We supply river wardens who watch long stretches of bank for poachers, mostly at dawn and from places with no road.
They need an electric multi-rotor surveillance drone with a stabilised, steerable camera mount, flown by one person.

1. Volume is 30 a year. This is a premium product: picture, safety and repair come before piece price.
2. It carries a mirrorless camera of up to 0.6 kg, with a body of about 110 × 36 × 60 mm and a 1/4-20 tripod socket under the lens.
3. The camera looks from 30° up to straight down at 120°/s. It stays level while the aircraft banks up to 30° either way, at 100°/s. Rotor vibration must not show in the picture.
4. It hovers for 12 minutes. Batteries must suit the wardens' four-cell, 14.8 V chargers and change without tools.
5. If one motor stops, it must still come down under control.
6. Ready to fly, it is at most 1.4 m across the turning propellers, 600 mm high and 7.5 kg.
7. It survives touching down at 1 m/s, level or with one end 10° low. Parked on level ground, the camera and its mount touch nothing at any camera angle.
8. The pilot sees live video, releases the shutter from the ground and is warned of a low battery. The aircraft can hold its position by satellite.
9. The pilot can tell the nose from the tail by eye in flight.
10. It works outdoors in damp air, but not in rain.
11. A broken arm can be replaced with hand tools, without loosening the others.

**Design reasoning**

**What the brief asks in newtons**

At the 7.5 kg limit the aircraft weighs 74 N. For a 1 m/s touchdown I assume 25 mm of give in gear and ground, to be tested. The mean deceleration is 1²/(2 × 0.025) = 20 m/s², and gravity adds 10. A spring peaks at twice the mean, so 7.5 × 60 = 450 N, or 112 N on each of four feet. With one end low the aircraft tips as it lands. I assume that half its mass takes part, so two feet again see about 112 N each; this too is to be tested.

**Lifting it, and losing a motor**

1. *Eight rotors.* A quadcopter can't balance with one motor out. A hexacopter can, with the opposite motor backed off. With 300 W motors and the 446 mm propellers that fit 1.4 m, each lifts about 23 N, so four give 92 N, 1.24 times the limit weight. Eight 330 mm propellers lift 19 N each, and six leave 114 N, or 1.54 times, less what holding the heading costs. I take eight.

2. *Circle.* Motors stand at a radius of 470 mm. Neighbours are 2 × 470 × sin 22.5° = 360 mm apart, which leaves 30 mm between discs. The span is 940 + 330 = 1,270 mm.

3. *Propeller joint.* Each propeller is driven directly by an outrunner, with no gearing. It needs 0.36 N m at full throttle, which the motor gives at 24.5 A. Clockwise rotors have left-hand studs, so drag tightens every nut.

4. *Batteries.* Eight motors at 24.5 A draw 196 A. Two 8 Ah, 15C packs in parallel can give 240 A, which is what their two 120 A plugs carry. Two 5 Ah packs would be 0.4 kg lighter, but at 6.2 kg the aircraft hovers on about 860 W, and their 148 Wh would be gone in some 10 minutes. Each 8 Ah pack holds 118 Wh in 50 × 170 × 40 mm and about 0.72 kg, which the low C rating allows. The packs lie under the hub, held by end lips and two straps.

**Arms that come out one at a time**

5. *Tube.* The arms are 18 mm tubes of 7075 aluminium with a 0.6 mm wall. From the outer clamp's face to the motor is 333 mm: 19 N × 333 mm / 138 mm³ = 46 MPa. The tip rises about 3 mm at full throttle, so stiffness matters more than strength.

6. *Grip.* Two split clamps hold each arm at radii of 72 and 134 mm. A 3 mm dowel in the inner one sets the reach and keeps the motor upright. Clamping the tube directly between the hub plates would free every arm when the upper plate came off. Here separate pillar nuts hold each arm, so the plate lifts away and the other seven stay tight.

7. *Motor seat.* The cup is nylon, but the motor bolts tighten on metal limiters and an aluminium disc. Neither nylon nor thin tube bears their preload.

8. *Hub.* Two 2 mm phenolic laminate plates stand 26 mm apart, with the speed controllers on edge between the arms. Carbon would give the same stiffness at less mass. Phenolic insulates under the power board and leads, and I pay for that in mass.

**A camera that hangs without swinging**

9. *Roll.* A pivot behind the camera would need a post reaching 291 − 125 = 166 mm below the mounting tubes, free to sway. I use an arch instead, with rims of 108 and 140 mm radius round the roll axis, running between four rollers. Two plain rollers carry it; two with rubber tyres press it down and take up play.

10. *Roll drive.* A 36-tooth pinion drives a 55-tooth sector of a 276-tooth circle, 7.7 to 1. The servo's 857°/s becomes 112°/s unloaded, and its lasting 0.3 N m becomes 2.3 N m. An arch of 0.4 kg centred 80 mm above the axis needs 0.4 × 9.81 × 0.08 × sin 30° = 0.16 N m.

11. *Tilt.* The tray hangs on two stub shafts in ball bearings, with the lens axis level with the tilt axis. A camera centred 20 mm off needs 0.6 × 9.81 × 0.02 = 0.12 N m. A direct servo could hold that, but a 3 to 1 toothed belt divides its gear play by three and still leaves 286°/s unloaded. A potentiometer on the other shaft reads the true angle.

12. *Vibration.* Rails hang from the hub in rubber grommets and carry the legs in more. The gimbal's tubes sit in grommets in the cross plates between the legs and at the head, so four rubber rings lie in series between hub and camera mount.

**Landing without touching the camera**

13. *Ground clearance.* The roll axis is 125 mm up. At 30° roll and the worst tilt, the tray's lip reaches 115 mm below it, leaving 10 mm. That is enough when parked, but not for a hard landing, so the pilot levels the camera first, which leaves 58 mm.

14. *Skids.* The skids are 14 × 0.8 mm tubes of 7075 on rubber feet. With one end low, 112 N × 152 mm / 104 mm³ = 164 MPa. In a hard level landing they bend until the flat soles of their shoes, 1.3 mm up, bear on the ground.

15. *Legs.* Each side has two bowed 3 mm laminate plates, 44 mm apart. I estimate 55 MPa in them and in the lower hub plate in a level landing, and 85 MPa in the legs at 10°, against about 130 MPa; this is to be tested.

**Seeing and being seen**

16. A flight board, a navigation board and a satellite receiver stand on rubber mounts under a polycarbonate dome, which lets the signal through. The video transmitter and shutter trigger sit on a shelf in one leg. A buzzer gives the battery warning, and the radio's telemetry brings the pack voltage to the pilot. The two nose arms have yellow cups and sleeves.

**Making thirty a year**

No piece earns an injection mould at this volume.
- Laminate plates are routed, and tubes are sawn and cross-drilled.
- Metal spacers, adapters and rollers are turned; saddles, clamps and cheeks are milled from plate.
- Cups, shoes, sleeves and lugs are sintered from nylon powder, which allows hollow forms.
- Trays are laser-cut and bent, so their lips come from the same sheet.
- The dome is drawn over a plug, with 3° of draft for release.
- Motors, propellers, servos, controllers, packs, bearings and belt are bought.

**Leads**

- Three phase leads run inside each arm.
- The tilt servo's lead hangs in a free loop beside the arch, so roll doesn't pull it.
- Gimbal and accessory outlets are fused. The main battery path isn't, because a blown fuse would drop the aircraft.

**Putting it together**

1. Build tray, arch and roller head, and close the legs round them.
2. Add battery tray, skids, rails and hangers.
3. Screw the lower hub plate to the standing undercarriage.
4. Lay each finished arm on its dowel and clamp it before the next.
5. Add controllers, upper plate with power board, battery sockets and deck.
6. Fit camera, dome, propellers and packs. The packs are plugged in last, or a motor could start while a fitter's hands are on its propeller.

For an arm change, the dome, deck, battery-socket holder and upper plate come off first.

**Check against the brief**

- Volume: met, with no injection moulds. Cost: not costed.
- Camera: met; tripod slot and tray suit the body given, 110 mm between cheek feet 158 mm apart, and the tilt drive holds 0.85 N m against 0.12.
- Camera angles: met, 30° up, 90° down and ±30° roll. Speeds: tilt met, 286°/s unloaded against 120; roll not shown, 112°/s unloaded against 100. Roll has little in hand, so its loaded speed is to be tested, and a slightly larger pinion fitted if it falls short, with the servo's opening and holes cut higher in the rear head plate. How level the picture stays is also to be tested.
- Vibration: to be tested.
- 12 minutes: not shown, as the estimates leave little in hand. The pieces with cables come to an estimated 6.5 to 6.7 kg, and to 6.9 kg with the heaviest camera. Hover power grows with mass to the power of 1.5, so that takes 860 W × (6.9 / 6.2)^1.5 = 1,010 W. The packs' 2 × 8 Ah × 14.8 V = 237 Wh last 14 minutes to empty; 12 minutes use 202 Wh and leave 15% for landing. With a fifth kept it would be 11.3 minutes. Laminate, aluminium and cables cost us the rest. To keep that fifth, some 0.3 kg must come off, first from the laminate. Hover time is to be tested.
- Chargers and tool-free packs: met; the packs are four-cell, 14.8 V, and straps and plugs open by hand.
- One motor out: lift is enough, but at the limit weight six motors each need 0.36 × 12.3 / 19 = 0.23 N m against a lasting 0.2, so their heating on the way down must be worked out; control is to be tested.
- Size: met, 1,270 mm across against 1,400 and 521 mm high against 600. Mass: not shown, an estimated 6.9 kg at most with the heaviest camera against 7.5; to be weighed.
- Landing: to be tested. Level on hard ground, the skids give only 1.3 mm of the assumed 25, so the give of legs and rubber must be worked out first. Parked clearance: met, 10 mm less 0.6 mm of bend in the skids and some sag in the rubber, to be measured.
- Video, shutter, warning and position hold: provided; range to be tested.
- Nose marking: provided by colour; visibility at distance and at dawn to be tested.
- Damp: the two boards we make get an acrylic coating once they work, with their connectors and the barometer masked; to be tested. The open hub rules out rain, as the brief allows.
- Arm change: met with keys and spanners; the other arms' pillar nuts stay tight.

design.py (build123d, millimetres) builds the pieces and their assembly, and ends with product, the parts list, where each made piece names the folder of its shop programs. Its other words: bodies: what moves as one, the first standing still; joins: how the copies of a body hold; joints: a tree, each at 0 in the pose drawn; couples: gears, screws, belts and cables; cables: drawn only; order: each copy with the way it comes from, and how far; show: about six seconds of the product at work; yearly: how many are made in a year; spec: the ratings, loads, sizes and flows of such a product; drives: what moves each axis; tools: tool points with their payload; balances: it walks, flies, swims or balances. Part 1 of 3:

FILE: design.py
"""Octocopter surveillance drone with a two-axis camera gimbal. The nose points to -y."""
import math

from build123d import *


# ---- Stock and fasteners
THIN, THICK = 2, 3
TUBE_WALL = 0.6
M3, M3_CORE, M3_CLEAR, M3_DEPTH = 3, 2.5, 3.4, 8
M25, M25_CLEAR = 2.5, 2.9
RELIEF_R, TAB_PLAY, LEAD_IN = 1.2, 0.2, 0.3
DOWEL_D, DOWEL_PLAY, SPRING_PIN_D, CLINCH_HOLE = 3, 0.02, 2, 4.2
SPACER_D, SPACER_DRILLED = 6, 10
BEARING_BORE, BEARING_D, BEARING_W = 5, 11, 5  # bearing 685, shielded
AXLE_D, JOURNAL_D = BEARING_BORE + 0.005, BEARING_BORE - 0.02  # roller axles are ground to m5; pivot shafts slide in their bearings
PRESS_METAL, PRESS_PLASTIC, PRESS_RUBBER, PUSH_FIT = 0.01, 0.08, 0.3, 0.04  # interference on the diameter
GROMMET_HOLE, GROMMET_D, GROMMET_LIP = 16, 18, 2
WASHER_T = 0.5
CLIP_FOOT, CLIP_WALL, CLIP_W, LEAD_CLIP, LOOM_CLIP = (8, 10, 1), 0.6, 4, 3, 5

# ---- Arms and rotors
ROTORS, ROTOR_R, FIRST_ARM = 8, 470, -67.5
PITCH = 360 / ROTORS
ARM_ANGLES = [FIRST_ARM + PITCH * k for k in range(ROTORS)]
BAY_ANGLES = [a + PITCH / 2 for a in ARM_ANGLES]
NOSE_ARMS = (0, ROTORS - 1)
BLADE_ANGLES = (26, 54, 93, 155, 8, 79, 84, 153)
ARM_Z, ARM_D, ARM_ROOT = 378, 18, 62
ARM_PIN_HOLE, ARM_PIN_L = 3.05, 6
SLEEVE_D, SLEEVE_FROM, SLEEVE_WALL, SLEEVE_COLLAR, SLEEVE_NOSE = 25, 300, 1.2, 10, 2.4
SOCKET_D = ARM_D + 0.3
CUP_D, CUP_BELOW, CUP_ABOVE, CUP_WALL, CUP_FLOOR, CUP_EDGE = 45, 13, 15, 2, 1.6, 1.5
SOCKET_W, SOCKET_STOP, SOCKET_THROAT, COLUMN_D = 22, 2, 15, 9.5
CUP_SEAT_D, CUP_SEAT_DEPTH, DRAIN_D, DRAIN_X = 7.4, 2.8, 4, 12
LIMITER_D, LIMITER_PLAY, LIMITER_HEAD_D, LIMITER_HEAD_T = 4.5, 0.2, 7, 0.8
DISC_D, DISC_T, DISC_PLAY, DISC_EYE = 41.6, 1.5, 0.4, 10
LEAD_X, LEAD_SLOT_L, LEAD_SLOT_W, LEAD_LIP = 15.5, 11.5, 4.6, 0.6
MOTOR_D, MOTOR_H, MOTOR_SHAFT = 35, 35, 5
MOTOR_BOLTS = [(-9.5, 0), (0, 12.5), (0, -12.5)]  # 35 mm outrunner base: M3 in pairs 19 and 25 apart
DISC_SCREW = (9.5, 0)
BASE_H, BASE_FLOOR, TUBE_D, TUBE_TOP = 15, 5, 13, 29
STATOR_D, STATOR_H, RING_BORE, RING_FROM, RING_TO = 28.4, 12, 32.6, 15.5, 25
ADAPTER_D, ADAPTER_FLANGE, ADAPTER_PCD, ADAPTER_BOSS, ADAPTER_SEAT = 23, 2, 16, 18, 7
ADAPTER_PILOT, ADAPTER_NOTCH, STUD_D, STUD_TOP, STUD_THREAD = 4.5, 5, 6, 24, 10
PROP_D, PROP_PITCH, PROP_HUB_D, PROP_HUB_H, PROP_BORE = 330, 150, 18, 7, 6.1
# radius, chord, leading edge ahead of the blade's axis, thickness, share of the helix angle
BLADE = [(5, 9, 4.5, 5, 0.2), (14, 13, 6, 4.4, 0.45), (28, 22, 8.5, 3.6, 0.85), (45, 29, 10.5, 3.2, 1), (65, 30, 11, 2.8, 1),
         (90, 26, 10, 2.3, 1), (115, 21, 8, 1.8, 1), (140, 15, 5.5, 1.4, 1), (157, 10.5, 3, 1.1, 1), (PROP_D / 2, 5, 0, 0.8, 1)]
PROP_WASHER_T = 1.6

# ---- Hub
HUB_R, HUB_WAIST, LOBE_W, HUB_GAP, HUB_EYE = 140, 125, 38, 26, 44
HUB_UNDER, HUB_FLOOR = ARM_Z - HUB_GAP / 2 - THIN, ARM_Z - HUB_GAP / 2
HUB_ROOF, HUB_TOP = ARM_Z + HUB_GAP / 2, ARM_Z + HUB_GAP / 2 + THIN
CLAMP_RADII, CLAMP_W, CLAMP_T, CLAMP_BOLTS, CLAMP_BOLT_L = (72, 134), 32, 6, 26, 35
CLAMP_SLIT, CLAMP_CROWN, CLAMP_BLEND, PILLAR_L = 0.3, 11.5, 2, 5
HUB_SPACER_R, POST_R, POST_L = 118, 96, 36
ARM_WINDOW_R, ARM_WINDOW = 103, (40, 16)
BAY_WINDOW_R, BAY_WINDOW = 83, (14, 14)
ESC_FROM, ESC = 45, (45, 11, 24)
BAY_CLIP_R, LOBE_CLIP_R = 114, 131

# ---- Deck, boards and dome
DECK_Z = HUB_TOP + POST_L
DECK_TOP = DECK_Z + THIN
DECK_R, DECK_EYE, DECK_VENT_R, DECK_VENT_D = 105, 84, 70, 34  # the dome's rim stands on the deck
DOME_R, DOME_H, DOME_CROWN, DOME_WALL, DOME_DRAFT, DOME_TRIM = 104, 90, 111, 1.2, 3, 0.1
DOME_BAND, DOME_STEP, DOME_STEP_H, DOME_SHOULDER, DOME_BLEND = 13, 2.5, 5, 26, 18
LUG_ANGLES = ARM_ANGLES[::2]
LUG_W, LUG_DEPTH, LUG_H, LUG_SCREW_R, LUG_SCREWS, LUG_PILOT = 18, 10, 11, 97.5, 11, 1.7
THUMB_Z, INSERT_D, INSERT_L = 6.5, 4, 4
HOOP_HALF, HOOP_H, HOOP_FOOT, HOOP_CROWN, HOOP_SCREW = 92, 86, 10, 12, (86, 5.5)
MOUNT_PITCH, MOUNT_D, MOUNT_H = 70, 8, 8
STACK_PLATE, STACK_NOTCH, STACK_EYE = 82, (24, 34), 34
BOARD_T, BOARD_HOLES, BOARD_HOLE_D, STANDOFF_L = 1.6, 45, 3.2, 12  # M3 on a 45 mm square
POWER_BOARD, FLIGHT_BOARD, BOARD_CORNER = 110, 54, 3
INLET_D, INLET_X, INLET_Y, SIDE_PLUG, FEED_X, EDGE_PLUG = 4, 4, 9, 14, -35, 9  # places of the boards' connectors
LOOM_PEG_D, LOOM_PEG_R = 3, 50.5  # the Micro-Fit 3.0 header's peg
POWER_Z = HUB_TOP + STANDOFF_L
STACK_Z = DECK_TOP + MOUNT_H + THIN
BOARD_Z = [STACK_Z + STANDOFF_L + k * (STANDOFF_L + BOARD_T) for k in range(3)]
RECEIVER_FROM, RECEIVER, RECEIVER_LEAN = 143, (35, 18, 10), 20
ALARM_FROM, ALARM = 186, (44, 12, 15)
LIGHT_FROM, LIGHT = 242, (20, 12, 8)

# ---- Landing gear and battery
GEAR_Y, GEAR_TUBE_D, GEAR_WALL = -10, 12, 1
TUBE_TAPER, TUBE_TAPER_L, TUBE_PIN_L, TUBE_PIN_PLAY = 0.4, 1.5, 20, 0.2
RAIL_X, RAIL_Z, RAIL_L = 77.5, 337, 176  # payload rails: 12 mm tubes, 155 apart
RAIL_SPACER_L, RAIL_SPACER_WALL = 20.5, 1.8
HANGER_Y, HANGER_W, HANGER_FOOT, HANGER_DROP, HANGER_BOLTS, HANGER_BOLT_IN = 63, 26, 20, 40, 16, 12
SKID_X, SKID_D, SKID_WALL, SKID_L, FOOT_D, FOOT_L = 163, 14, 0.8, 345, 20, 16
SKID_Z = FOOT_D / 2
CAP_D, CAP_L, CAP_END = 15, 16, 2
LEG_GAP, LEG_EAR_R, LEG_FOOT_R = 44, 13, 9
LEG_OUTER = [(204, 127), (106, 316)]
LEG_INNER = [(66, 309), (179, 115), (173, 67)]
SHOE_BOLTS = [(167, 27), (181, 60)]
LEG_BOLTS = [*SHOE_BOLTS, (191, 120), (183, 180)]
SHOE_WALL, SHOE_BOSS_D, SHOE_PLAY, SHOE_SOLE = 2.4, 10, 0.2, 1.6
CROSS_BOLTS = [(120, 286), (88, 312)]
SHELF_AT, SHELF_LEAN, SHELF_L, SHELF_TAB, SHELF_TABS = (158, 237), 31, 60, 10, 32
CROSS_OUTLINE = [(57, 306), (57, 321), (97, 321), (132, 287), (119, 273), (82, 302), (69, 297), (64, 278), (40, 278), (35, 294)]
PACK_TRAY_Z, PACK_TRAY, PACK_TRAY_T, PACK_PAD_T, PACK = 306, (110, 162), 1.5, 3, (50, 170, 40)
PACK_LIP_W, PACK_LIP_H, PACK_BEND, PACK_PLAY = 90, 10, 1.5, 1
COVER_D, COVER_T = 8, 1
TRAY_WINDOW, TRAY_WINDOWS_Y = (32, 40), (-54, 0, 54)
SIDE_WINDOW, SIDE_WINDOWS = (20, 22), [(34, -63), (34, -10), (34, 54)]
STRAP_Y, STRAP_W, STRAP_T = 66, 16, 1.2
BLOCK_L, BLOCK_W, BLOCK_HOLES, BLOCK_X = 16, 10, 7, 24
SOCKET_X, SOCKET_Y, EC5, POLE_PITCH = 25, 95, (21, 18, 10), 10
GRIP_Y, GRIP_W, GRIP_DEPTH = 5, 4, 1.2  # grooves in the socket's sides
HOLDER_R, HOLDER_WALL, HOLDER_WEB, HOLDER_TONGUE, HOLDER_PLAY, HOLDER_LEDGE = 105, 2, 4, 12, 0.3, 2.5
TRANSMITTER, CONTROLLER = (57, 12, 23), (44, 30, 10)
TRIGGER, TRIGGER_Y = (30, 14, 8), -4
SMA_D, SMA_PITCH, SMA_L, SMA_GRIP, SMA_AT = 6.35, 0.706, 11, 5, (22, 19)  # SMA socket, 1/4-36 UNS
AERIAL_D, AERIAL_OUT, AERIAL_L = 9, 24, 70

# ---- Gimbal; the arch's sizes run from the roll axis, the tray's from the tilt axis
ROLL_Z, TILT_Z, ROLL_RANGE, TILT_RANGE = 125, 101, [-30, 30], [-30, 90]
HEAD_TUBE, HEAD_TUBE_L, HEAD_GAP = (52, 291), 90, 34
HEAD_OUTLINE = [(72, 303), (90, 247), (82, 239), (36, 214), (20, 214), (12, 219)]
HEAD_SPACERS = [(70, 273), (0, 225), (-70, 273)]
HEAD_SLOTS_X, HEAD_SLOT_Z, HEAD_SLOT, HEAD_SLOT_LEAN = (12, 22, 32), 281, (20, 4), 15
HEAD_WINDOW_R, HEAD_WINDOW_W, HEAD_WINDOWS = 127, 9, [(-26, 9), (-8, 16), (17, 9)]
ARCH_R, ARCH_IN, ARCH_GAP = 140, 108, 22
ARCH_TIP, ARCH_CHEEK = [(119, -58), (108, -58), (104, -40)], 104
ARCH_ROWS, ARCH_SLOT_W, ARCH_BAY, ARCH_BAYS, ARCH_SLOT_ARC = (117, 131), 7, 14, 8, 6
ARCH_WINDOWS = [[(110, 12), (134, 12), (128, 43), (110, 43)], [(120, 6), (120, -42), (137, 6)]]
ARCH_SPACERS = [(115, 14), (115, 42), (132, 56)]  # radius, angle from the crown
STOP_AT, STOP_D, STOP_L = (122, 52), 8, 8  # the buffers meet the rear head plate just past the roll range
ROLLER_D, ROLLER_FLANGE, ROLLER_BORE, ROLLER_SIDE, SHIM_T = 15, 21, 9, 0.15, 1
TYRE_D, TYRE_SQUEEZE = 18, 0.3  # the outer rollers' tyres press each arch plate onto the carrier rollers with some 20 N
ROLLER_END_PLAY, CARRIER_LEAD_IN = 0.2, 0.6
ROLLER_L = HEAD_GAP - 2 * SHIM_T - ROLLER_END_PLAY
ROLLER_SEATS = [(ARCH_R + TYRE_D / 2 - TYRE_SQUEEZE, 33), (ARCH_IN - ROLLER_D / 2, 16)]
MODULE, BACKLASH, RIM_TEETH, SECTOR_TEETH, PINION_TEETH = 1, 0.1, 276, 55, 36
SECTOR_IN, SECTOR_T, SECTOR_BOLT_R, SECTOR_BOLTS, PINION_T = 123, 8, 129, (-28, 0, 28), 5
PINION_Z = ROLL_Z + MODULE * (RIM_TEETH + PINION_TEETH) / 2
SERVO_L, SERVO_W, SERVO_MID, SERVO_HOLES = 40, 20, 10, (48, 10)  # standard servo case
SERVO_LUGS, SERVO_LUG_T, SERVO_BACK, SERVO_FRONT = 55, 2.5, 29.5, 6
SERVO_EYE = 4.4  # a servo shifts on its M3 screws, which sets the gear's mesh and the belt's tension
HORN_D, HORN_T, HORN_FACE, HORN_PCD, HORN_PILOT = 20, 3, 11, 13, 6
BELT_PITCH, BELT_W, BELT_T, BELT_CORD, BELT_CENTRES = 3, 6, 1.2, 0.38, 61.75  # HTD 276-3M-6
WHEEL_TEETH, PULLEY_TEETH, GROOVE_D, GROOVE_DEPTH, TOOTH_ROUND = 72, 24, 2, 1.25, 0.3
WHEEL_T, WHEEL_EYE_R, WHEEL_EYE_D, PULLEY_T, FLANGE_D, FLANGE_T = 8, 23, 14, 7, 26, 1  # a key reaches the servo's screws through the eyes
PIVOT_X, PIVOT_T, PIVOT_BELOW, PIVOT_SCREWS, PIVOT_DOWEL, PIVOT_EYE = 109.5, 8, 20, (-14, 16), 10, 9
LUG_LOW = BELT_CENTRES - SERVO_MID - SERVO_HOLES[0] / 2
LUG_HIGH = LUG_LOW + SERVO_HOLES[0]
LUG_EDGE, BAR_H, BAR_SCREW = 3.5, 14, 82
TRAY_W, TRAY_FRONT, TRAY_BACK, TRAY_DROP, TRAY_LIP, TRAY_BEND = 174, 45, 32, 30.5, 12, 2
FLOOR_W, FLOOR_FRONT, LIP_W = 173, 38, 162
CHEEK_W, CHEEK_TOP, CHEEK_CORNER = 64, 13, 10
CHEEK_FOOT_T, CHEEK_FOOT_H, CHEEK_SCREWS, CHEEK_SCREW_IN = 8, 6, 48, 5
TRAY_SLOTS_X, TRAY_SLOT, TRAY_SLOT_Y = (-36, -20, -4, 28, 44), (30, 8), 0
SHAFT_FLANGE_D, SHAFT_FLANGE_T, SHAFT_PCD, SHAFT_D, SHAFT_PLAY = 22, 4, 15, 8, 0.05
SHAFT_COLLAR_D, SHAFT_COLLAR_L, SHAFT_END_PLAY, SHAFT_L, SHAFT_FLAT, SHAFT_FLAT_L = 6.5, 2, 0.1, 37, 2, 6
SHAFT_RING_L, CIRCLIP_BORE, CIRCLIP_D, CIRCLIP_T, CIRCLIP_GROOVE = 4, 3.2, 7, 0.6, 0.65  # E-clip DIN 6799
CAMERA, CAMERA_X, LENS_X, LENS_D, LENS_L, CAMERA_PAD_T = (110, 36, 60), 2, 12, 50, 34, 1.5
TRIPOD_D, TRIPOD_PITCH, TRIPOD_SLOT, TRIPOD_L = 6.35, 1.27, (24, 6.6), 8  # 1/4-20 UNC tripod screw, 4.5 proud as in ISO 1222

UP, DOWN, FORE, AFT, RIGHT, LEFT = (0, 0, 1), (0, 0, -1), (0, -1, 0), (0, 1, 0), (1, 0, 0), (-1, 0, 0)
SIDES = (1, -1)
STANDING = (Align.CENTER, Align.CENTER, Align.MIN)
HANGING = (Align.CENTER, Align.CENTER, Align.MAX)
FROM_END = (Align.MIN, Align.CENTER, Align.MIN)


def polar(radius, angle, aside=0):
    c, s = math.cos(math.radians(angle)), math.sin(math.radians(angle))
    return (radius * c - aside * s, radius * s + aside * c)


def circle_of(diameter, count, first=0):
    return [polar(diameter / 2, first + 360 * k / count) for k in range(count)]


def square_of(side):
    return [(a * side / 2, b * side / 2) for a in SIDES for b in SIDES]


def both_sides(points):
    return [*points, *[(-x, y) for x, y in reversed(points)]]


def tip_radius(teeth):
    return teeth * BELT_PITCH / (2 * math.pi) - BELT_CORD


CLAMP_HOLES = [polar(r, a, s * CLAMP_BOLTS / 2) for a in ARM_ANGLES for r in CLAMP_RADII for s in SIDES]
HUB_SPACER_HOLES = [*[polar(HUB_SPACER_R, a) for a in BAY_ANGLES], (0, HOLDER_R)]
POST_HOLES = [polar(POST_R, a) for a in BAY_ANGLES]
REAR_BAY = BAY_ANGLES.index(90)
HOLDER_HOLES = [HUB_SPACER_HOLES[-1], HUB_SPACER_HOLES[REAR_BAY]]
HANGER_HOLES = [(a * RAIL_X + s * HANGER_BOLTS / 2, b * (HANGER_Y - HANGER_BOLT_IN)) for a in SIDES for b in SIDES for s in SIDES]
LUG_HOLES = [polar(LUG_SCREW_R, a, s * LUG_SCREWS / 2) for a in LUG_ANGLES for s in SIDES]
CROSS_FACE = LEG_GAP / 2 + 2 * THICK
BLOCK_Z = PACK_TRAY_Z - BLOCK_W / 2
PACK_TRAY_HOLES = [(a * (BLOCK_X + BLOCK_HOLES), GEAR_Y + b * (CROSS_FACE + BLOCK_W / 2)) for b in SIDES for a in SIDES]
ROLLER_HOLES = both_sides([(x, ROLL_Z + z) for x, z in (polar(r, 90 - a) for r, a in ROLLER_SEATS)])
ARCH_SPACER_HOLES = both_sides([polar(r, 90 - a) for r, a in ARCH_SPACERS])
ARCH_BLOCK_HOLES = both_sides([(PIVOT_X + PIVOT_T / 2, TILT_Z - ROLL_Z + z) for z in (*PIVOT_SCREWS, BAR_SCREW)])
ARCH_DOWEL_HOLES = both_sides([(PIVOT_X + PIVOT_T / 2, TILT_Z - ROLL_Z + PIVOT_DOWEL)])
CHEEK_HOLES = both_sides([(TRAY_W / 2 - CHEEK_SCREW_IN, s * CHEEK_SCREWS / 2) for s in SIDES])
INLET_HOLES = [(a * INLET_X, -b * INLET_Y) for b in SIDES for a in SIDES]  # plus, then minus
RAIL_PIN_Y, HEAD_PIN_Y = (gap / 2 - GROMMET_LIP - TUBE_PIN_PLAY - SPRING_PIN_D / 2 for gap in (LEG_GAP, HEAD_GAP))
SECTOR_HOLES = [polar(SECTOR_BOLT_R, 90 + a) for a in SECTOR_BOLTS]
SERVO_LUG_HOLES = [(SERVO_MID + a * SERVO_HOLES[0] / 2, b * SERVO_HOLES[1] / 2) for a in SIDES for b in SIDES]
HORN_HOLES = circle_of(HORN_PCD, 4)
SHAFT_HOLES = circle_of(SHAFT_PCD, 3, 90)
ADAPTER_HOLES = circle_of(ADAPTER_PCD, 3)


# ---- Sketches that several pieces share

def half_section(points):
    """The section (radius, z) of a round piece."""
    with BuildSketch(Plane.XZ) as section:
        with BuildLine():
            Polyline(*points, close=True)
        make_face()
    return section.sketch


def rounded_outline(points, radius):
    with BuildSketch() as outline:
        with BuildLine():
            Polyline(*points, close=True)
        make_face()
        fillet(outline.vertices(), radius)
    return outline.sketch


def holes_at(points, diameter):
    with BuildSketch() as holes:
        with Locations(*points):
            Circle(diameter / 2)
    return holes.sketch


def tooth_gaps(teeth, angles):
    """Gaps of a 20 degree involute gear, one centred on each angle."""
    pitch_r, pressure = MODULE * teeth / 2, math.radians(20)
    radii = (pitch_r - 1.25 * MODULE, pitch_r, pitch_r + 1.2 * MODULE)
    rolls = [math.acos(min(1, pitch_r * math.cos(pressure) / r)) for r in radii]
    at_pitch = (math.pi * MODULE / 2 + BACKLASH) / (2 * pitch_r) - math.tan(pressure) + pressure
    flank = [polar(r, math.degrees(at_pitch + math.tan(a) - a)) for r, a in zip(radii, rolls)]
    other = [(x, -y) for x, y in flank]
    with BuildSketch() as gap:
        with BuildLine():
            ThreePointArc(*flank)
            ThreePointArc(*other)
            Line(flank[0], other[0])
            Line(flank[2], other[2])
        make_face()
    with BuildSketch() as gaps:
        with Locations(*[Rot(0, 0, a) for a in angles]):
            add(gap.sketch)
    return gaps.sketch


def bend_section(centre, quarter, radius, thickness):
    with BuildSketch() as section:
        with Locations(centre):
            Circle(radius + thickness)
            Circle(radius, mode=Mode.SUBTRACT)
            Rectangle(TRAY_LIP, TRAY_LIP, rotation=quarter, align=Align.MIN, mode=Mode.INTERSECT)
    return section.sketch


def dome_section(inset=0):
    """Half the dome's section, inset from its outer skin."""
    slope = math.tan(math.radians(DOME_DRAFT))
    crown_r, centre = DOME_CROWN - inset, DOME_H - DOME_CROWN
    rim, step_top = DOME_R - inset, DOME_BAND + DOME_STEP_H
    shoulder = (math.sqrt(crown_r ** 2 - (DOME_SHOULDER - centre) ** 2), DOME_SHOULDER)
    with BuildSketch(Plane.XZ) as section:
        with BuildLine():
            Polyline((0, DOME_H - inset), (0, 0), (rim, 0), (rim - slope * DOME_BAND, DOME_BAND), (rim - DOME_STEP - slope * step_top, step_top), shoulder)
            RadiusArc(shoulder, (0, DOME_H - inset), -crown_r)
        make_face()
        fillet(section.vertices().filter_by_position(Axis.Y, DOME_SHOULDER - 1, DOME_SHOULDER + 1), DOME_BLEND - inset)
        fillet(section.vertices().filter_by_position(Axis.Y, DOME_BAND - 1, step_top + 1), DOME_STEP_H)
    return section.sketch


# ---- Made pieces: stock lengths

def tube(diameter, length, wall):
    with BuildPart() as piece:
        with BuildSketch():
            Circle(diameter / 2)
            Circle(diameter / 2 - wall, mode=Mode.SUBTRACT)
        extrude(amount=length)
    return piece.part


def spacer(length, diameter=SPACER_D):
    """A round pillar, tapped M3 at both ends."""
    point = SPACER_DRILLED + 0.3 * M3_CORE
    bore = [(0, 0), (M3 / 2, 0), (M3 / 2, M3_DEPTH), (M3_CORE / 2, M3_DEPTH), (M3_CORE / 2, SPACER_DRILLED), (0, point)]
    with BuildPart() as piece:
        Cylinder(diameter / 2, length, align=STANDING)
        chamfer(piece.edges().filter_by(GeomType.CIRCLE), LEAD_IN)
        revolve(half_section(bore), Axis.Z, mode=Mode.SUBTRACT)
        revolve(half_section([(r, length - z) for r, z in bore]), Axis.Z, mode=Mode.SUBTRACT)
    return piece.part


def pinned_tube(diameter, length, wall, pins):
    """A tube with a lead-in at both ends, cross-drilled for spring pins at distances from its middle."""
    r = diameter / 2
    half = [(r - wall, 0), (r - TUBE_TAPER, 0), (r, TUBE_TAPER_L)]
    with BuildPart() as piece:
        revolve(half_section(half + [(x, length - z) for x, z in reversed(half)]), Axis.Z)
        with Locations(*[Pos(0, 0, length / 2 + z) * Rot(90, 0, 0) for z in pins]):
            Hole(SPRING_PIN_D / 2)
    return piece.part


def make_rail():
    return pinned_tube(GEAR_TUBE_D, RAIL_L, GEAR_WALL, [GEAR_Y + s * RAIL_PIN_Y for s in SIDES])


def make_rail_spacer():
    """Keeps the legs from sliding along the rails: one ahead of them, two behind."""
    return tube(GROMMET_HOLE, RAIL_SPACER_L, RAIL_SPACER_WALL)


def make_skid():
    return pinned_tube(SKID_D, SKID_L, SKID_WALL, [0])


def make_gimbal_tube():
    return pinned_tube(GEAR_TUBE_D, HEAD_TUBE_L, GEAR_WALL, [s * HEAD_PIN_Y for s in SIDES])


def make_hub_spacer():
    return spacer(HUB_GAP)


def make_deck_post():
    return spacer(POST_L)


def make_leg_spacer():
    return spacer(LEG_GAP)


def make_arch_spacer():
    return spacer(ARCH_GAP)


def make_head_spacer():
    return spacer(HEAD_GAP)


def make_roller_axle():
    """Its ends lie in reamed holes of both head plates."""
    return spacer(HEAD_GAP + 2 * THICK, AXLE_D)


def make_roller_tyre():
    return tube(TYRE_D, ARCH_GAP + 2 * THIN, (TYRE_D - ROLLER_D + PRESS_RUBBER) / 2)


# ---- Made pieces: arms

def make_arm():
    length = ROTOR_R - ARM_ROOT
    with BuildPart() as arm:
        with BuildSketch(Plane.YZ):
            Circle(ARM_D / 2)
            Circle(ARM_D / 2 - TUBE_WALL, mode=Mode.SUBTRACT)
        extrude(amount=length)
        with Locations((length + MOTOR_BOLTS[0][0], 0)):  # the inner motor bolt's limiter pins the cup
            Hole((LIMITER_D + LIMITER_PLAY / 2) / 2)
        with Locations((CLAMP_RADII[0] - ARM_ROOT, 0)):  # the inner saddle's dowel sets the reach, and the motor upright
            Hole(ARM_PIN_HOLE / 2)
    return arm.part


def make_motor_cup():
    """The motor bolts tighten on bonded metal limiters, so neither the nylon nor the tube bears their preload."""
    seat = CUP_ABOVE - DISC_T
    room_r = CUP_D / 2 - CUP_WALL
    with BuildPart() as cup:
        with BuildSketch(Plane.XY.offset(-CUP_BELOW)):
            Circle(CUP_D / 2)
        extrude(amount=CUP_BELOW + CUP_ABOVE)
        fillet(cup.edges().sort_by(Axis.Z)[0], CUP_EDGE)
        with BuildSketch(Plane.XY.offset(CUP_FLOOR - CUP_BELOW)):  # hollow round the tube socket and two bolt columns
            Circle(room_r)
            with Locations((SOCKET_STOP, 0)):
                Rectangle(CUP_D, SOCKET_W, align=(Align.MAX, Align.CENTER), mode=Mode.SUBTRACT)
            add(holes_at(MOTOR_BOLTS[1:], COLUMN_D), mode=Mode.SUBTRACT)
        extrude(amount=CUP_D, mode=Mode.SUBTRACT)
        with BuildSketch(Plane.XY.offset(seat)):  # rebate for the motor disc
            Circle((DISC_D + DISC_PLAY) / 2)
        extrude(amount=DISC_T, mode=Mode.SUBTRACT)
        with BuildSketch(Plane.YZ):
            Circle(SOCKET_D / 2)
        extrude(amount=-CUP_D, mode=Mode.SUBTRACT)
        with BuildSketch(Plane.YZ):  # the leads pass the tube's end stop
            Circle(SOCKET_THROAT / 2)
        extrude(amount=SOCKET_STOP, mode=Mode.SUBTRACT)
        with Locations(*[Pos(x, y, -CUP_BELOW) * Rot(180, 0, 0) for x, y in MOTOR_BOLTS]):
            CounterBoreHole((LIMITER_D + LIMITER_PLAY) / 2, CUP_SEAT_D / 2, CUP_SEAT_DEPTH)
        with Locations((DRAIN_X, 0)):
            Hole(DRAIN_D / 2)
    return cup.part


def make_sleeve():
    """Yellow marker of a nose arm; its outer end is a saddle on the cup."""
    centre = ROTOR_R - SLEEVE_FROM
    with BuildPart() as sleeve:
        with BuildSketch(Plane.YZ):
            Circle(SLEEVE_D / 2)
        extrude(amount=centre - CUP_D / 4)
        fillet(sleeve.edges().sort_by(Axis.X)[0], SLEEVE_NOSE)
        with BuildSketch(Plane.YZ):
            Circle(SOCKET_D / 2)
        extrude(amount=centre, mode=Mode.SUBTRACT)
        with BuildSketch(Plane.YZ.offset(SLEEVE_COLLAR)):
            Circle(SLEEVE_D / 2 - SLEEVE_WALL)
        extrude(amount=centre - CUP_D / 2 - 2 * SLEEVE_COLLAR, mode=Mode.SUBTRACT)
        with Locations((centre, 0)):
            Cylinder(CUP_D / 2, CUP_D, mode=Mode.SUBTRACT)
    return sleeve.part


def make_motor_disc():
    with BuildPart() as disc:
        with BuildSketch():
            Circle(DISC_D / 2)
            Circle(DISC_EYE / 2, mode=Mode.SUBTRACT)
            add(holes_at([*MOTOR_BOLTS, DISC_SCREW], M3_CLEAR), mode=Mode.SUBTRACT)
            with Locations((LEAD_X, 0)):
                SlotOverall(LEAD_SLOT_L, LEAD_SLOT_W, rotation=90, mode=Mode.SUBTRACT)
        extrude(amount=DISC_T)
    return disc.part


def make_propeller_adapter():
    """The stud has a left-hand thread on clockwise rotors, so that drag tightens every nut."""
    pilot_r, stud_r = MOTOR_SHAFT / 2, STUD_D / 2
    with BuildPart() as adapter:
        revolve(half_section([(0, ADAPTER_PILOT + 0.3 * MOTOR_SHAFT), (pilot_r, ADAPTER_PILOT), (pilot_r, LEAD_IN), (pilot_r + LEAD_IN, 0),
                              (ADAPTER_D / 2, 0), (ADAPTER_D / 2, ADAPTER_FLANGE), (ADAPTER_BOSS / 2, ADAPTER_FLANGE), (ADAPTER_BOSS / 2, ADAPTER_SEAT),
                              (stud_r, ADAPTER_SEAT), (stud_r, STUD_TOP), (0, STUD_TOP)]), Axis.Z)
        chamfer(adapter.edges().sort_by(Axis.Z)[-1], 2 * LEAD_IN)
        extrude(holes_at(ADAPTER_HOLES, M25_CLEAR), ADAPTER_FLANGE, mode=Mode.SUBTRACT)
        with BuildSketch(Plane.XY.offset(ADAPTER_FLANGE)):  # notches for the screw heads
            with PolarLocations((ADAPTER_PCD + ADAPTER_NOTCH) / 2, len(ADAPTER_HOLES)):
                SlotCenterToCenter(ADAPTER_NOTCH, ADAPTER_NOTCH)
        extrude(amount=ADAPTER_SEAT, mode=Mode.SUBTRACT)
    return adapter.part


# ---- Made pieces: hub, deck and dome

def make_hub_plate():
    """Upper and lower plate are alike, drilled for both places."""
    with BuildPart() as plate:
        with BuildSketch() as face:
            with BuildLine():
                for a in ARM_ANGLES:
                    Line(polar(HUB_R, a, -LOBE_W / 2), polar(HUB_R, a, LOBE_W / 2))
                    ThreePointArc(polar(HUB_R, a, LOBE_W / 2), polar(HUB_WAIST, a + PITCH / 2), polar(HUB_R, a + PITCH, -LOBE_W / 2))
            make_face()
            fillet(face.vertices(), THICK)
            Circle(HUB_EYE / 2, mode=Mode.SUBTRACT)
            with PolarLocations(ARM_WINDOW_R, ROTORS, ARM_ANGLES[0]):
                SlotOverall(*ARM_WINDOW, mode=Mode.SUBTRACT)
            with PolarLocations(BAY_WINDOW_R, ROTORS, BAY_ANGLES[0]):
                RectangleRounded(*BAY_WINDOW, THICK, mode=Mode.SUBTRACT)
            add(holes_at(CLAMP_HOLES + HUB_SPACER_HOLES + [(0, -HOLDER_R)] + POST_HOLES + HANGER_HOLES + square_of(BOARD_HOLES), M3_CLEAR), mode=Mode.SUBTRACT)
        extrude(amount=THIN)
    return plate.part


def make_arm_saddle():
    """Lower half of a split clamp. Two bolts screw it to the lower plate and stand out of it as studs."""
    with BuildPart() as saddle:
        with BuildSketch():
            with Locations((0, -CLAMP_SLIT / 2)):
                Rectangle(CLAMP_W, (HUB_GAP - CLAMP_SLIT) / 2, align=(Align.CENTER, Align.MAX))
            Circle(ARM_D / 2, mode=Mode.SUBTRACT)
        extrude(amount=CLAMP_T)
        with BuildSketch(Plane.XZ):
            add(holes_at(both_sides([(CLAMP_BOLTS / 2, CLAMP_T / 2)]), M3))
            add(holes_at([(0, CLAMP_T / 2)], DOWEL_D - PRESS_METAL))
        extrude(amount=HUB_GAP, mode=Mode.SUBTRACT)
    return saddle.part


def make_arm_clamp():
    """Upper half. Pillar nuts draw it down on the tube, and the slit stays open.
    They are tightened to 0.25 N m, and the lock nuts above them to 0.25 N m over their running torque."""
    with BuildPart() as clamp:
        with BuildSketch() as face:
            Rectangle(CLAMP_W, HUB_GAP - 2 * PILLAR_L)
            Circle(CLAMP_CROWN)
            fillet(face.vertices().filter_by_position(Axis.X, -CLAMP_CROWN, CLAMP_CROWN), CLAMP_BLEND)
            Circle(ARM_D / 2, mode=Mode.SUBTRACT)
            with Locations((0, CLAMP_SLIT / 2)):
                Rectangle(CLAMP_W, HUB_GAP, align=(Align.CENTER, Align.MAX), mode=Mode.SUBTRACT)
        extrude(amount=CLAMP_T)
        with BuildSketch(Plane.XZ):
            add(holes_at(both_sides([(CLAMP_BOLTS / 2, CLAMP_T / 2)]), M3_CLEAR))
        extrude(amount=-HUB_GAP, mode=Mode.SUBTRACT)
    return clamp.part


def make_deck():
    with BuildPart() as deck:
        with BuildSketch():
            Circle(DECK_R)
            Circle(DECK_EYE / 2, mode=Mode.SUBTRACT)
            add(holes_at(circle_of(2 * DECK_VENT_R, 4), DECK_VENT_D), mode=Mode.SUBTRACT)
            add(holes_at(POST_HOLES + square_of(MOUNT_PITCH), M3_CLEAR), mode=Mode.SUBTRACT)
            add(holes_at(LUG_HOLES, M25), mode=Mode.SUBTRACT)
        extrude(amount=THIN)
    return deck.part


def guard_hoop(opening):
    """Two hoops cross in a half lap and brace each other; the notch opens upward (1) or downward (-1)."""
    lap, notch = HOOP_H - HOOP_CROWN / 2 - opening * TAB_PLAY / 2, THICK + 2 * TAB_PLAY
    with BuildPart() as hoop:
        with BuildSketch():
            with BuildLine():
                outer = ThreePointArc((HOOP_HALF, 0), (0, HOOP_H), (-HOOP_HALF, 0))
                inner = ThreePointArc((HOOP_HALF - HOOP_FOOT, 0), (0, HOOP_H - HOOP_CROWN), (HOOP_FOOT - HOOP_HALF, 0))
                Line(outer @ 0, inner @ 0)
                Line(outer @ 1, inner @ 1)
            make_face()
            with Locations((0, lap + opening * HOOP_CROWN / 2)):
                Rectangle(notch, HOOP_CROWN, mode=Mode.SUBTRACT)
            add(holes_at(both_sides([(notch / 2, lap + opening * RELIEF_R)]), 2 * RELIEF_R), mode=Mode.SUBTRACT)
            add(holes_at(both_sides([HOOP_SCREW]), M25_CLEAR), mode=Mode.SUBTRACT)
        extrude(amount=THICK)
    return hoop.part


def make_lower_hoop():
    return guard_hoop(1)


def make_upper_hoop():
    return guard_hoop(-1)


def make_electronics_plate():
    with BuildPart() as plate:
        with BuildSketch() as face:
            Rectangle(STACK_PLATE, STACK_PLATE)
            with PolarLocations(STACK_PLATE / 2, 4):  # cable notches
                Rectangle(*STACK_NOTCH, mode=Mode.SUBTRACT)
            fillet(face.vertices(), 2 * THIN)
            Circle(STACK_EYE / 2, mode=Mode.SUBTRACT)
            add(holes_at(square_of(MOUNT_PITCH) + square_of(BOARD_HOLES), M3_CLEAR), mode=Mode.SUBTRACT)
        extrude(amount=THIN)
    return plate.part


THUMB_SEAT = Pos(DOME_R - THUMB_Z * math.tan(math.radians(DOME_DRAFT)), 0, THUMB_Z) * Rot(0, 90 - DOME_DRAFT, 0)


def make_dome():
    with BuildPart() as dome:
        revolve(dome_section(), Axis.Z)
        revolve(dome_section(DOME_WALL), Axis.Z, mode=Mode.SUBTRACT)
        split(bisect_by=Plane.XY.offset(DOME_TRIM))  # the trimmed rim's tolerance lies on the short side
        with Locations(*[Rot(0, 0, a) * THUMB_SEAT for a in LUG_ANGLES]):
            Hole(M3_CLEAR / 2, 2 * DOME_WALL)
    return dome.part


def make_dome_lug():
    with BuildPart() as lug:
        with Locations((DOME_R - DOME_WALL - LUG_DEPTH, 0)):
            Box(2 * LUG_DEPTH, LUG_W, LUG_H, align=FROM_END)
        inside = DOME_R - DOME_WALL
        Cone(inside, inside - LUG_H * math.tan(math.radians(DOME_DRAFT)), LUG_H, rotation=(0, 0, 180), align=STANDING, mode=Mode.INTERSECT)
        with Locations(THUMB_SEAT):
            Hole(INSERT_D / 2, DOME_WALL + INSERT_L + THIN)
        extrude(holes_at([(LUG_SCREW_R, s * LUG_SCREWS / 2) for s in SIDES], LUG_PILOT), LUG_H, mode=Mode.SUBTRACT)
        with BuildSketch(Plane.XZ.offset(-THICK / 2)):  # ear for a hoop's foot
            with Locations((HOOP_HALF - HOOP_FOOT, 0)):
                Rectangle(inside - LUG_DEPTH - HOOP_HALF + HOOP_FOOT, LUG_H, align=Align.MIN)
            add(holes_at([HOOP_SCREW], LUG_PILOT), mode=Mode.SUBTRACT)
        extrude(amount=(THICK - LUG_W) / 2)
    return lug.part


def make_power_board():
    with BuildPart() as board:
        with BuildSketch():
            RegularPolygon(POWER_BOARD / 2, ROTORS, major_radius=False, rotation=PITCH / 2)
            add(holes_at(INLET_HOLES, INLET_D), mode=Mode.SUBTRACT)
            add(holes_at([(-LOOM_PEG_R, -SIDE_PLUG)], LOOM_PEG_D), mode=Mode.SUBTRACT)
            add(holes_at(square_of(BOARD_HOLES), BOARD_HOLE_D), mode=Mode.SUBTRACT)
        extrude(amount=BOARD_T)
    return board.part


def make_flight_board():
    with BuildPart() as board:
        with BuildSketch() as face:
            Rectangle(FLIGHT_BOARD, FLIGHT_BOARD)
            chamfer(face.vertices(), BOARD_CORNER)
            add(holes_at(square_of(BOARD_HOLES), BOARD_HOLE_D), mode=Mode.SUBTRACT)
        extrude(amount=BOARD_T)
    return board.part


# ---- Made pieces: landing gear

def make_rail_hanger():
    with BuildPart() as hanger:
        with BuildSketch(Plane.YZ):  # stock angle 40 x 20 x 3
            Rectangle(HANGER_FOOT, THICK, align=Align.MIN)
            Rectangle(THICK, HANGER_DROP, align=Align.MIN)
        extrude(amount=HANGER_W / 2, both=True)
        extrude(holes_at(both_sides([(HANGER_BOLTS / 2, HANGER_BOLT_IN)]), CLINCH_HOLE), THICK, mode=Mode.SUBTRACT)
        with BuildSketch(Plane.XZ):
            add(holes_at([(0, HUB_UNDER - RAIL_Z)], GROMMET_HOLE))
        extrude(amount=-THICK, mode=Mode.SUBTRACT)
    return hanger.part


def make_landing_leg():
    ear, foot = (RAIL_X, RAIL_Z), SHOE_BOLTS[0]
    with BuildPart() as leg:
        with BuildSketch():
            with BuildLine():
                top = CenterArc(ear, LEG_EAR_R, 30, 150)
                toe = CenterArc(foot, LEG_FOOT_R, 150, 180)
                ThreePointArc(toe @ 1, *LEG_OUTER)
                Line(LEG_OUTER[-1], top @ 0)
                Line(top @ 1, LEG_INNER[0])
                ThreePointArc(*LEG_INNER)
                Line(LEG_INNER[-1], toe @ 0)
            make_face()
            add(holes_at([ear], GROMMET_HOLE), mode=Mode.SUBTRACT)
            add(holes_at(LEG_BOLTS + CROSS_BOLTS, M3_CLEAR), mode=Mode.SUBTRACT)
            with Locations(Pos(SHELF_AT) * Rot(0, 0, 90 + SHELF_LEAN)):
                with GridLocations(SHELF_TABS, 0, 2, 1):
                    SlotCenterToCenter(SHELF_TAB, THIN + TAB_PLAY, mode=Mode.SUBTRACT)
        extrude(amount=THICK)
    return leg.part


def make_skid_shoe():
    """Sits on two spacers between a pair of legs. Its closed sleeve holds the skid when one end touches down first;
    in a hard landing the skid bends until the flat sole bears on the ground."""
    bosses = [(x - SKID_X, z - SKID_Z) for x, z in SHOE_BOLTS]
    with BuildPart() as shoe:
        with BuildSketch():
            Circle((SKID_D + SHOE_PLAY) / 2 + SHOE_WALL)
            add(holes_at(bosses, SHOE_BOSS_D))
            for start, end in (((0, 0), bosses[0]), bosses):
                web = Vector(end) - Vector(start)
                with Locations(Vector(start) + web / 2):
                    Rectangle(web.length, 2 * SHOE_WALL, rotation=math.degrees(math.atan2(web.Y, web.X)))
            with Locations((0, -(SKID_D + SHOE_PLAY) / 2 - SHOE_SOLE)):
                Rectangle(2 * SKID_D, SKID_D, align=(Align.CENTER, Align.MAX), mode=Mode.SUBTRACT)
        extrude(amount=(LEG_GAP - SHOE_PLAY) / 2, both=True)
        for centre, bore in (((0, 0), SKID_D), *[(boss, SPACER_D) for boss in bosses]):
            with Locations(*[Pos(*centre, s * (LEG_GAP - SHOE_PLAY) / 2) * Rot(90 - 90 * s, 0, 0) for s in SIDES]):
                CounterSinkHole((bore + SHOE_PLAY) / 2, (bore + SHOE_PLAY) / 2 + 2 * LEAD_IN, LEG_GAP, 90)
        with Locations(Rot(0, 90, 0)):
            Hole(SPRING_PIN_D / 2)
    return shoe.part


def make_leg_shelf():
    with BuildPart() as shelf:
        with BuildSketch():
            Rectangle(SHELF_L, LEG_GAP - TAB_PLAY)
            with GridLocations(SHELF_TABS, 0, 2, 1):
                Rectangle(SHELF_TAB, LEG_GAP + 2 * THICK)
                with GridLocations(SHELF_TAB + 2 * RELIEF_R, LEG_GAP - TAB_PLAY, 2, 2):
                    Circle(RELIEF_R, mode=Mode.SUBTRACT)
        extrude(amount=THIN)
    return shelf.part


def make_cross_plate():
    with BuildPart() as plate:
        with BuildSketch():
            add(rounded_outline(both_sides(CROSS_OUTLINE), THIN))
            add(holes_at(both_sides([HEAD_TUBE]), GROMMET_HOLE), mode=Mode.SUBTRACT)
            add(holes_at(both_sides([*CROSS_BOLTS, (BLOCK_X, BLOCK_Z)]), M3_CLEAR), mode=Mode.SUBTRACT)
        extrude(amount=THICK)
    return plate.part


def make_corner_block():
    with BuildPart() as block:
        Box(BLOCK_L, BLOCK_W, BLOCK_W)
        with Locations(Pos(BLOCK_HOLES / 2, 0, 0), Pos(-BLOCK_HOLES / 2, 0, 0) * Rot(90, 0, 0)):
            Hole(M3 / 2)
    return block.part


PACK_FLOOR_END = (PACK[1] + PACK_PLAY) / 2 + PACK_PAD_T - PACK_BEND


def pack_floor():
    with BuildSketch() as face:
        Rectangle(*PACK_TRAY)
        with GridLocations(PACK_TRAY[0], 2 * STRAP_Y, 2, 2):  # strap notches
            Rectangle(PACK_TRAY[0] - 2 * PACK[0], STRAP_W + 2 * THIN, mode=Mode.SUBTRACT)
        fillet(face.vertices(), THIN)
        Rectangle(PACK_LIP_W, 2 * PACK_FLOOR_END)
        with Locations(*[(0, y) for y in TRAY_WINDOWS_Y]):
            RectangleRounded(*TRAY_WINDOW, 2 * THICK, mode=Mode.SUBTRACT)
        with Locations(*both_sides(SIDE_WINDOWS)):
            RectangleRounded(*SIDE_WINDOW, 2 * THICK, mode=Mode.SUBTRACT)
        add(holes_at(PACK_TRAY_HOLES, M3_CLEAR), mode=Mode.SUBTRACT)
    return face.sketch


def pack_lip(height):
    with BuildSketch() as face:
        Rectangle(PACK_LIP_W, height, align=(Align.CENTER, Align.MIN))
        fillet(face.vertices().group_by(Axis.Y)[-1], THICK)
    return face.sketch


def make_battery_tray():
    """The packs drop in between two padded lips, and the straps hold them down."""
    bend = PACK_BEND + PACK_TRAY_T
    with BuildPart() as tray:
        with BuildSketch(Plane.YZ):
            add(bend_section((PACK_FLOOR_END, bend), 270, PACK_BEND, PACK_TRAY_T))
        extrude(amount=PACK_LIP_W / 2, both=True)
        with BuildSketch(Plane.XZ.offset(-PACK_FLOOR_END - bend)):
            with Locations((0, bend)):
                add(pack_lip(PACK_LIP_H - bend))
        extrude(amount=PACK_TRAY_T)
        mirror(about=Plane.XZ)
        extrude(pack_floor(), PACK_TRAY_T)
    return tray.part


def make_battery_pad():
    with BuildPart() as pad:
        with BuildSketch():
            RectangleRounded(2 * PACK[0] - THIN, PACK_TRAY[1], THICK)
            add(holes_at(PACK_TRAY_HOLES, COVER_D + PACK_PLAY), mode=Mode.SUBTRACT)  # the covered screw heads lie sunk in the pad
        extrude(amount=PACK_PAD_T)
    return pad.part


def make_lip_pad():
    with BuildPart() as pad:
        extrude(pack_lip(PACK_LIP_H - PACK_BEND - PACK_TRAY_T), PACK_PAD_T)
    return pad.part


def make_socket_holder():
    """Takes the force of plugging and unplugging the packs into the hub. The sockets lie on its keys, and come free with its two screws."""
    width, length, height = EC5
    with BuildPart() as holder:
        with BuildSketch():
            with Locations((0, SOCKET_Y + (length - HOLDER_WALL) / 2)):
                Rectangle(2 * SOCKET_X, length + HOLDER_WALL)
            with Locations((0, (HOLDER_R + HUB_SPACER_R) / 2)):
                SlotCenterToCenter(HUB_SPACER_R - HOLDER_R, HOLDER_TONGUE, rotation=90)
            add(holes_at(HOLDER_HOLES, M3_CLEAR), mode=Mode.SUBTRACT)
        extrude(amount=-HOLDER_WEB)
        with Locations(*both_sides([(SOCKET_X, SOCKET_Y + length)])):
            mouth = (Align.CENTER, Align.MAX, Align.MAX)
            Box(width + 2 * HOLDER_WEB, length + HOLDER_WALL, height + HOLDER_WALL, align=mouth)
            Box(width + HOLDER_PLAY, length, height + HOLDER_PLAY, align=mouth, mode=Mode.SUBTRACT)
            Box(width - 2 * HOLDER_LEDGE, length + HOLDER_WALL, height - HOLDER_WALL, align=mouth, mode=Mode.SUBTRACT)  # lead outlet
        with Locations(*both_sides([(SOCKET_X + s * (width + HOLDER_PLAY) / 2, SOCKET_Y + GRIP_Y) for s in SIDES])):
            Box(2 * GRIP_DEPTH, GRIP_W - HOLDER_PLAY, height + HOLDER_WALL, align=HANGING)
    return holder.part


# ---- Made pieces: gimbal

def head_face():
    with BuildSketch() as face:
        add(rounded_outline(both_sides(HEAD_OUTLINE), 2 * THICK))
        add(holes_at(both_sides([HEAD_TUBE]), GROMMET_HOLE), mode=Mode.SUBTRACT)
        add(holes_at(ROLLER_HOLES, BEARING_BORE + DOWEL_PLAY), mode=Mode.SUBTRACT)
        add(holes_at(HEAD_SPACERS, M3_CLEAR), mode=Mode.SUBTRACT)
        for first, span in HEAD_WINDOWS:
            with BuildLine(mode=Mode.PRIVATE):
                middle = CenterArc((0, ROLL_Z), HEAD_WINDOW_R, 90 + first, span)
            SlotArc(middle, HEAD_WINDOW_W, mode=Mode.SUBTRACT)
    return face.sketch


def make_front_head_plate():
    with BuildPart() as plate:
        with BuildSketch():
            add(head_face())
            with Locations(*[Pos(s * x, HEAD_SLOT_Z) * Rot(0, 0, 90 + s * HEAD_SLOT_LEAN) for s in SIDES for x in HEAD_SLOTS_X]):
                SlotOverall(*HEAD_SLOT, mode=Mode.SUBTRACT)
        extrude(amount=THICK)
    return plate.part


def make_rear_head_plate():
    with BuildPart() as plate:
        with BuildSketch():
            add(head_face())
            with Locations((SERVO_MID, PINION_Z)):
                RectangleRounded(SERVO_L + 0.6, SERVO_W + 0.6, THIN, mode=Mode.SUBTRACT)
            add(holes_at([(x, PINION_Z + y) for x, y in SERVO_LUG_HOLES], M3_CLEAR), mode=Mode.SUBTRACT)
        extrude(amount=THICK)
    return plate.part


def roller_body(rim):
    """A roller with a bearing seat at each end; rim is its outline from the middle to one end."""
    end, seat_r = ROLLER_L / 2, (BEARING_D - PRESS_PLASTIC) / 2
    half = [*rim, (seat_r + LEAD_IN, end), (seat_r, end - LEAD_IN), (seat_r, end - BEARING_W), (ROLLER_BORE / 2, end - BEARING_W)]
    with BuildPart() as roller:
        revolve(half_section(half + [(r, -z) for r, z in reversed(half)]), Axis.Z)
    return roller.part


def make_roller():
    tread = ARCH_GAP / 2 + THIN + ROLLER_SIDE
    return roller_body([(ROLLER_D / 2, tread), (ROLLER_FLANGE / 2, tread), (ROLLER_FLANGE / 2, ROLLER_L / 2)])


def make_carrier_roller():
    """It goes in endwise, and its chamfer lifts the arch against the tyres."""
    return roller_body([(ROLLER_D / 2, ROLLER_L / 2 - CARRIER_LEAD_IN), (ROLLER_D / 2 - CARRIER_LEAD_IN, ROLLER_L / 2)])


def make_arch_plate():
    spring_line = (ARCH_CHEEK, math.sqrt(ARCH_IN ** 2 - ARCH_CHEEK ** 2))
    with BuildPart() as plate:
        with BuildSketch():
            with BuildLine():
                CenterArc((0, 0), ARCH_R, 0, 180)
                ThreePointArc(spring_line, (0, ARCH_IN), (-spring_line[0], spring_line[1]))
                for s in SIDES:
                    Polyline(*[(s * x, y) for x, y in [(ARCH_R, 0), *ARCH_TIP, spring_line]])
            make_face()
            for radius in ARCH_ROWS:
                for bay in range(ARCH_BAYS):
                    with BuildLine(mode=Mode.PRIVATE):
                        middle = CenterArc((0, 0), radius, 90 + ARCH_BAY * (bay + 0.5 - ARCH_BAYS / 2) - ARCH_SLOT_ARC / 2, ARCH_SLOT_ARC)
                    SlotArc(middle, ARCH_SLOT_W, mode=Mode.SUBTRACT)
            for window in ARCH_WINDOWS:
                for s in SIDES:
                    add(rounded_outline([(s * x, y) for x, y in window], THIN), mode=Mode.SUBTRACT)
            add(holes_at(ARCH_SPACER_HOLES + ARCH_BLOCK_HOLES + SECTOR_HOLES, M3_CLEAR), mode=Mode.SUBTRACT)
            add(holes_at(ARCH_DOWEL_HOLES, DOWEL_D + DOWEL_PLAY), mode=Mode.SUBTRACT)  # two dowels bring both rims in line
            add(holes_at(both_sides([STOP_AT]), M3), mode=Mode.SUBTRACT)
        extrude(amount=THIN)
    return plate.part

def sector_blank():
    half = 180 * SECTOR_TEETH / RIM_TEETH
    with BuildSketch() as face:
        with BuildLine():
            outer = CenterArc((0, 0), MODULE * (RIM_TEETH / 2 + 1), 90 - half, 2 * half)
            inner = CenterArc((0, 0), SECTOR_IN, 90 - half, 2 * half)
            Line(outer @ 0, inner @ 0)
            Line(outer @ 1, inner @ 1)
        make_face()
        add(holes_at(SECTOR_HOLES, M3_CLEAR), mode=Mode.SUBTRACT)
    return face.sketch


def make_roll_sector():
    gaps = [90 + 360 * (k - SECTOR_TEETH / 2) / RIM_TEETH for k in range(SECTOR_TEETH + 1)]
    with BuildPart() as sector:
        extrude(sector_blank(), SECTOR_T, dir=UP)
        extrude(tooth_gaps(RIM_TEETH, gaps), SECTOR_T, dir=UP, mode=Mode.SUBTRACT)
    return sector.part


def horn_face(diameter):
    """A disc that seats on a servo horn: pilot and four screws."""
    with BuildSketch() as face:
        Circle(diameter / 2)
        Circle(HORN_PILOT / 2, mode=Mode.SUBTRACT)
        add(holes_at(HORN_HOLES, M25_CLEAR), mode=Mode.SUBTRACT)
    return face.sketch


def make_roll_pinion():
    gaps = [360 * (k + 0.5) / PINION_TEETH for k in range(PINION_TEETH)]
    with BuildPart() as pinion:
        extrude(horn_face(MODULE * (PINION_TEETH + 2)), PINION_T)
        extrude(tooth_gaps(PINION_TEETH, gaps), PINION_T, dir=UP, mode=Mode.SUBTRACT)
    return pinion.part


def tooth_centres(teeth):
    """For the tooth on the x axis: the centres of the groove after it and of the round between the two."""
    groove_r, round_r = tip_radius(teeth) - GROOVE_DEPTH + GROOVE_D / 2, tip_radius(teeth) - TOOTH_ROUND
    apart = math.acos((groove_r ** 2 + round_r ** 2 - (GROOVE_D / 2 + TOOTH_ROUND) ** 2) / (2 * groove_r * round_r))
    return Vector(polar(groove_r, 180 / teeth)), Vector(polar(round_r, 180 / teeth - math.degrees(apart)))


def belt_grooves(teeth):
    """HTD 3M grooves, each rounded into the tips beside it."""
    centre, corner = (point.rotate(Axis.Z, -180 / teeth) for point in tooth_centres(teeth))
    flank, tip = corner + (centre - corner).normalized() * TOOTH_ROUND, corner.normalized() * tip_radius(teeth)
    with BuildSketch() as groove:
        with BuildLine():
            ThreePointArc(flank, (centre.X - GROOVE_D / 2, 0), (flank.X, -flank.Y))
            for s in SIDES:
                RadiusArc((tip.X, s * tip.Y), (flank.X, s * flank.Y), -s * TOOTH_ROUND)
            Polyline(tip, (centre.X + GROOVE_D, 0), (tip.X, -tip.Y))
        make_face()
    with BuildSketch() as grooves:
        with Locations(*[Rot(0, 0, 360 * (k + 0.5) / teeth) for k in range(teeth)]):
            add(groove.sketch)
    return grooves.sketch


def make_tilt_pulley():
    with BuildPart() as pulley:
        extrude(horn_face(2 * tip_radius(PULLEY_TEETH)), PULLEY_T)
        extrude(belt_grooves(PULLEY_TEETH), PULLEY_T, dir=UP, mode=Mode.SUBTRACT)
    return pulley.part


def make_pulley_flange():
    with BuildPart() as flange:
        extrude(horn_face(FLANGE_D), FLANGE_T)
        Hole((HORN_PILOT + TAB_PLAY) / 2)
    return flange.part


def wheel_blank():
    with BuildSketch() as face:
        Circle(tip_radius(WHEEL_TEETH))
        Circle(SHAFT_D / 2, mode=Mode.SUBTRACT)
        add(holes_at(SHAFT_HOLES, M3_CLEAR), mode=Mode.SUBTRACT)
        add(holes_at(circle_of(2 * WHEEL_EYE_R, 6), WHEEL_EYE_D), mode=Mode.SUBTRACT)
    return face.sketch


def make_tilt_wheel():
    with BuildPart() as wheel:
        extrude(wheel_blank(), WHEEL_T)
        extrude(belt_grooves(WHEEL_TEETH), WHEEL_T, dir=UP, mode=Mode.SUBTRACT)
    return wheel.part


def arch_block(low, high, side_screws, lug):
    """A bar between the arch plates, tapped for them and for one lug of a servo; heights run from the tilt axis."""
    with BuildPart() as block:
        with Locations((0, (low + high) / 2)):
            Box(ARCH_GAP, high - low, PIVOT_T, align=STANDING)
        extrude(holes_at(both_sides([(SERVO_HOLES[1] / 2, lug)]), M3), PIVOT_T, mode=Mode.SUBTRACT)
        with Locations(*[Pos(s * ARCH_GAP / 2, y, PIVOT_T / 2) * Rot(0, s * 90, 0) for s in SIDES for y in side_screws]):
            CounterBoreHole(M3_CORE / 2, M3 / 2, M3_DEPTH)
    return block.part


def make_pivot_block():
    seat_r = (BEARING_D - PRESS_METAL) / 2
    with BuildPart() as block:
        add(arch_block(-PIVOT_BELOW, LUG_LOW + LUG_EDGE, PIVOT_SCREWS, LUG_LOW))
        revolve(half_section([(0, 0), (seat_r + LEAD_IN, 0), (seat_r, LEAD_IN), (seat_r, BEARING_W), (PIVOT_EYE / 2, BEARING_W),
                              (PIVOT_EYE / 2, PIVOT_T), (0, PIVOT_T)]), Axis.Z, mode=Mode.SUBTRACT)
        with Locations(Pos(0, PIVOT_DOWEL, PIVOT_T / 2) * Rot(0, 90, 0)):
            Hole((DOWEL_D - PRESS_METAL) / 2)
    return block.part


def make_servo_bar():
    return arch_block(LUG_HIGH - LUG_EDGE, LUG_HIGH - LUG_EDGE + BAR_H, [BAR_SCREW], LUG_HIGH)


def make_tray_cheek():
    """Web and sole are milled square in one set-up. Both cheeks are lined up on an 8 mm mandrel while their screws are tightened."""
    foot = CHEEK_FOOT_H - TRAY_DROP
    with BuildPart() as cheek:
        with BuildSketch() as face:
            Polygon(*both_sides([(CHEEK_W / 2, -TRAY_DROP), (CHEEK_W / 2, foot), (CHEEK_TOP, CHEEK_TOP)]), align=None)
            fillet(face.vertices().group_by(Axis.Y)[-1], CHEEK_CORNER)
            Circle(SHAFT_D / 2, mode=Mode.SUBTRACT)
            add(holes_at(SHAFT_HOLES, M3_CLEAR), mode=Mode.SUBTRACT)
        extrude(amount=THIN)
        with BuildSketch(Plane.XZ.offset(-foot)):
            Rectangle(CHEEK_W, CHEEK_FOOT_T, align=(Align.CENTER, Align.MIN))
            add(holes_at(both_sides([(CHEEK_SCREWS / 2, CHEEK_SCREW_IN)]), M3), mode=Mode.SUBTRACT)
        extrude(amount=CHEEK_FOOT_H)
    return cheek.part


def tray_floor():
    bend = TRAY_BEND + THIN
    with BuildSketch() as face:
        with Locations((0, TRAY_BACK)):
            Rectangle(FLOOR_W, TRAY_BACK + FLOOR_FRONT, align=(Align.CENTER, Align.MAX))
            Rectangle(LIP_W, TRAY_BACK + TRAY_FRONT - bend, align=(Align.CENTER, Align.MAX))
        fillet(face.vertices().filter_by(lambda v: abs(v.X) > (LIP_W + FLOOR_W) / 4), THIN)
        add(holes_at(CHEEK_HOLES, M3_CLEAR), mode=Mode.SUBTRACT)
        with Locations(*[(x, TRAY_SLOT_Y) for x in TRAY_SLOTS_X]):
            SlotOverall(*TRAY_SLOT, rotation=90, mode=Mode.SUBTRACT)
        with Locations((LENS_X, 0)):
            SlotOverall(*TRIPOD_SLOT, rotation=90, mode=Mode.SUBTRACT)
    return face.sketch


def make_camera_tray():
    bend, under = TRAY_BEND + THIN, -TRAY_DROP - THIN
    with BuildPart() as tray:
        with BuildSketch(Plane.XY.offset(under)):
            add(tray_floor())
        extrude(amount=THIN)
        with BuildSketch(Plane.YZ):  # stiffening lip, folded down
            add(bend_section((bend - TRAY_FRONT, under - TRAY_BEND), 90, TRAY_BEND, THIN))
            with Locations((-TRAY_FRONT, under - TRAY_BEND)):
                Rectangle(THIN, TRAY_LIP - bend, align=(Align.MIN, Align.MAX))
        extrude(amount=LIP_W / 2, both=True)
    return tray.part


SHAFT_SHOULDER = PIVOT_X - SHIM_T - (TRAY_W / 2 - THIN)
SHAFT_GROOVE = SHAFT_SHOULDER + SHIM_T + BEARING_W + SHAFT_RING_L + SHAFT_END_PLAY
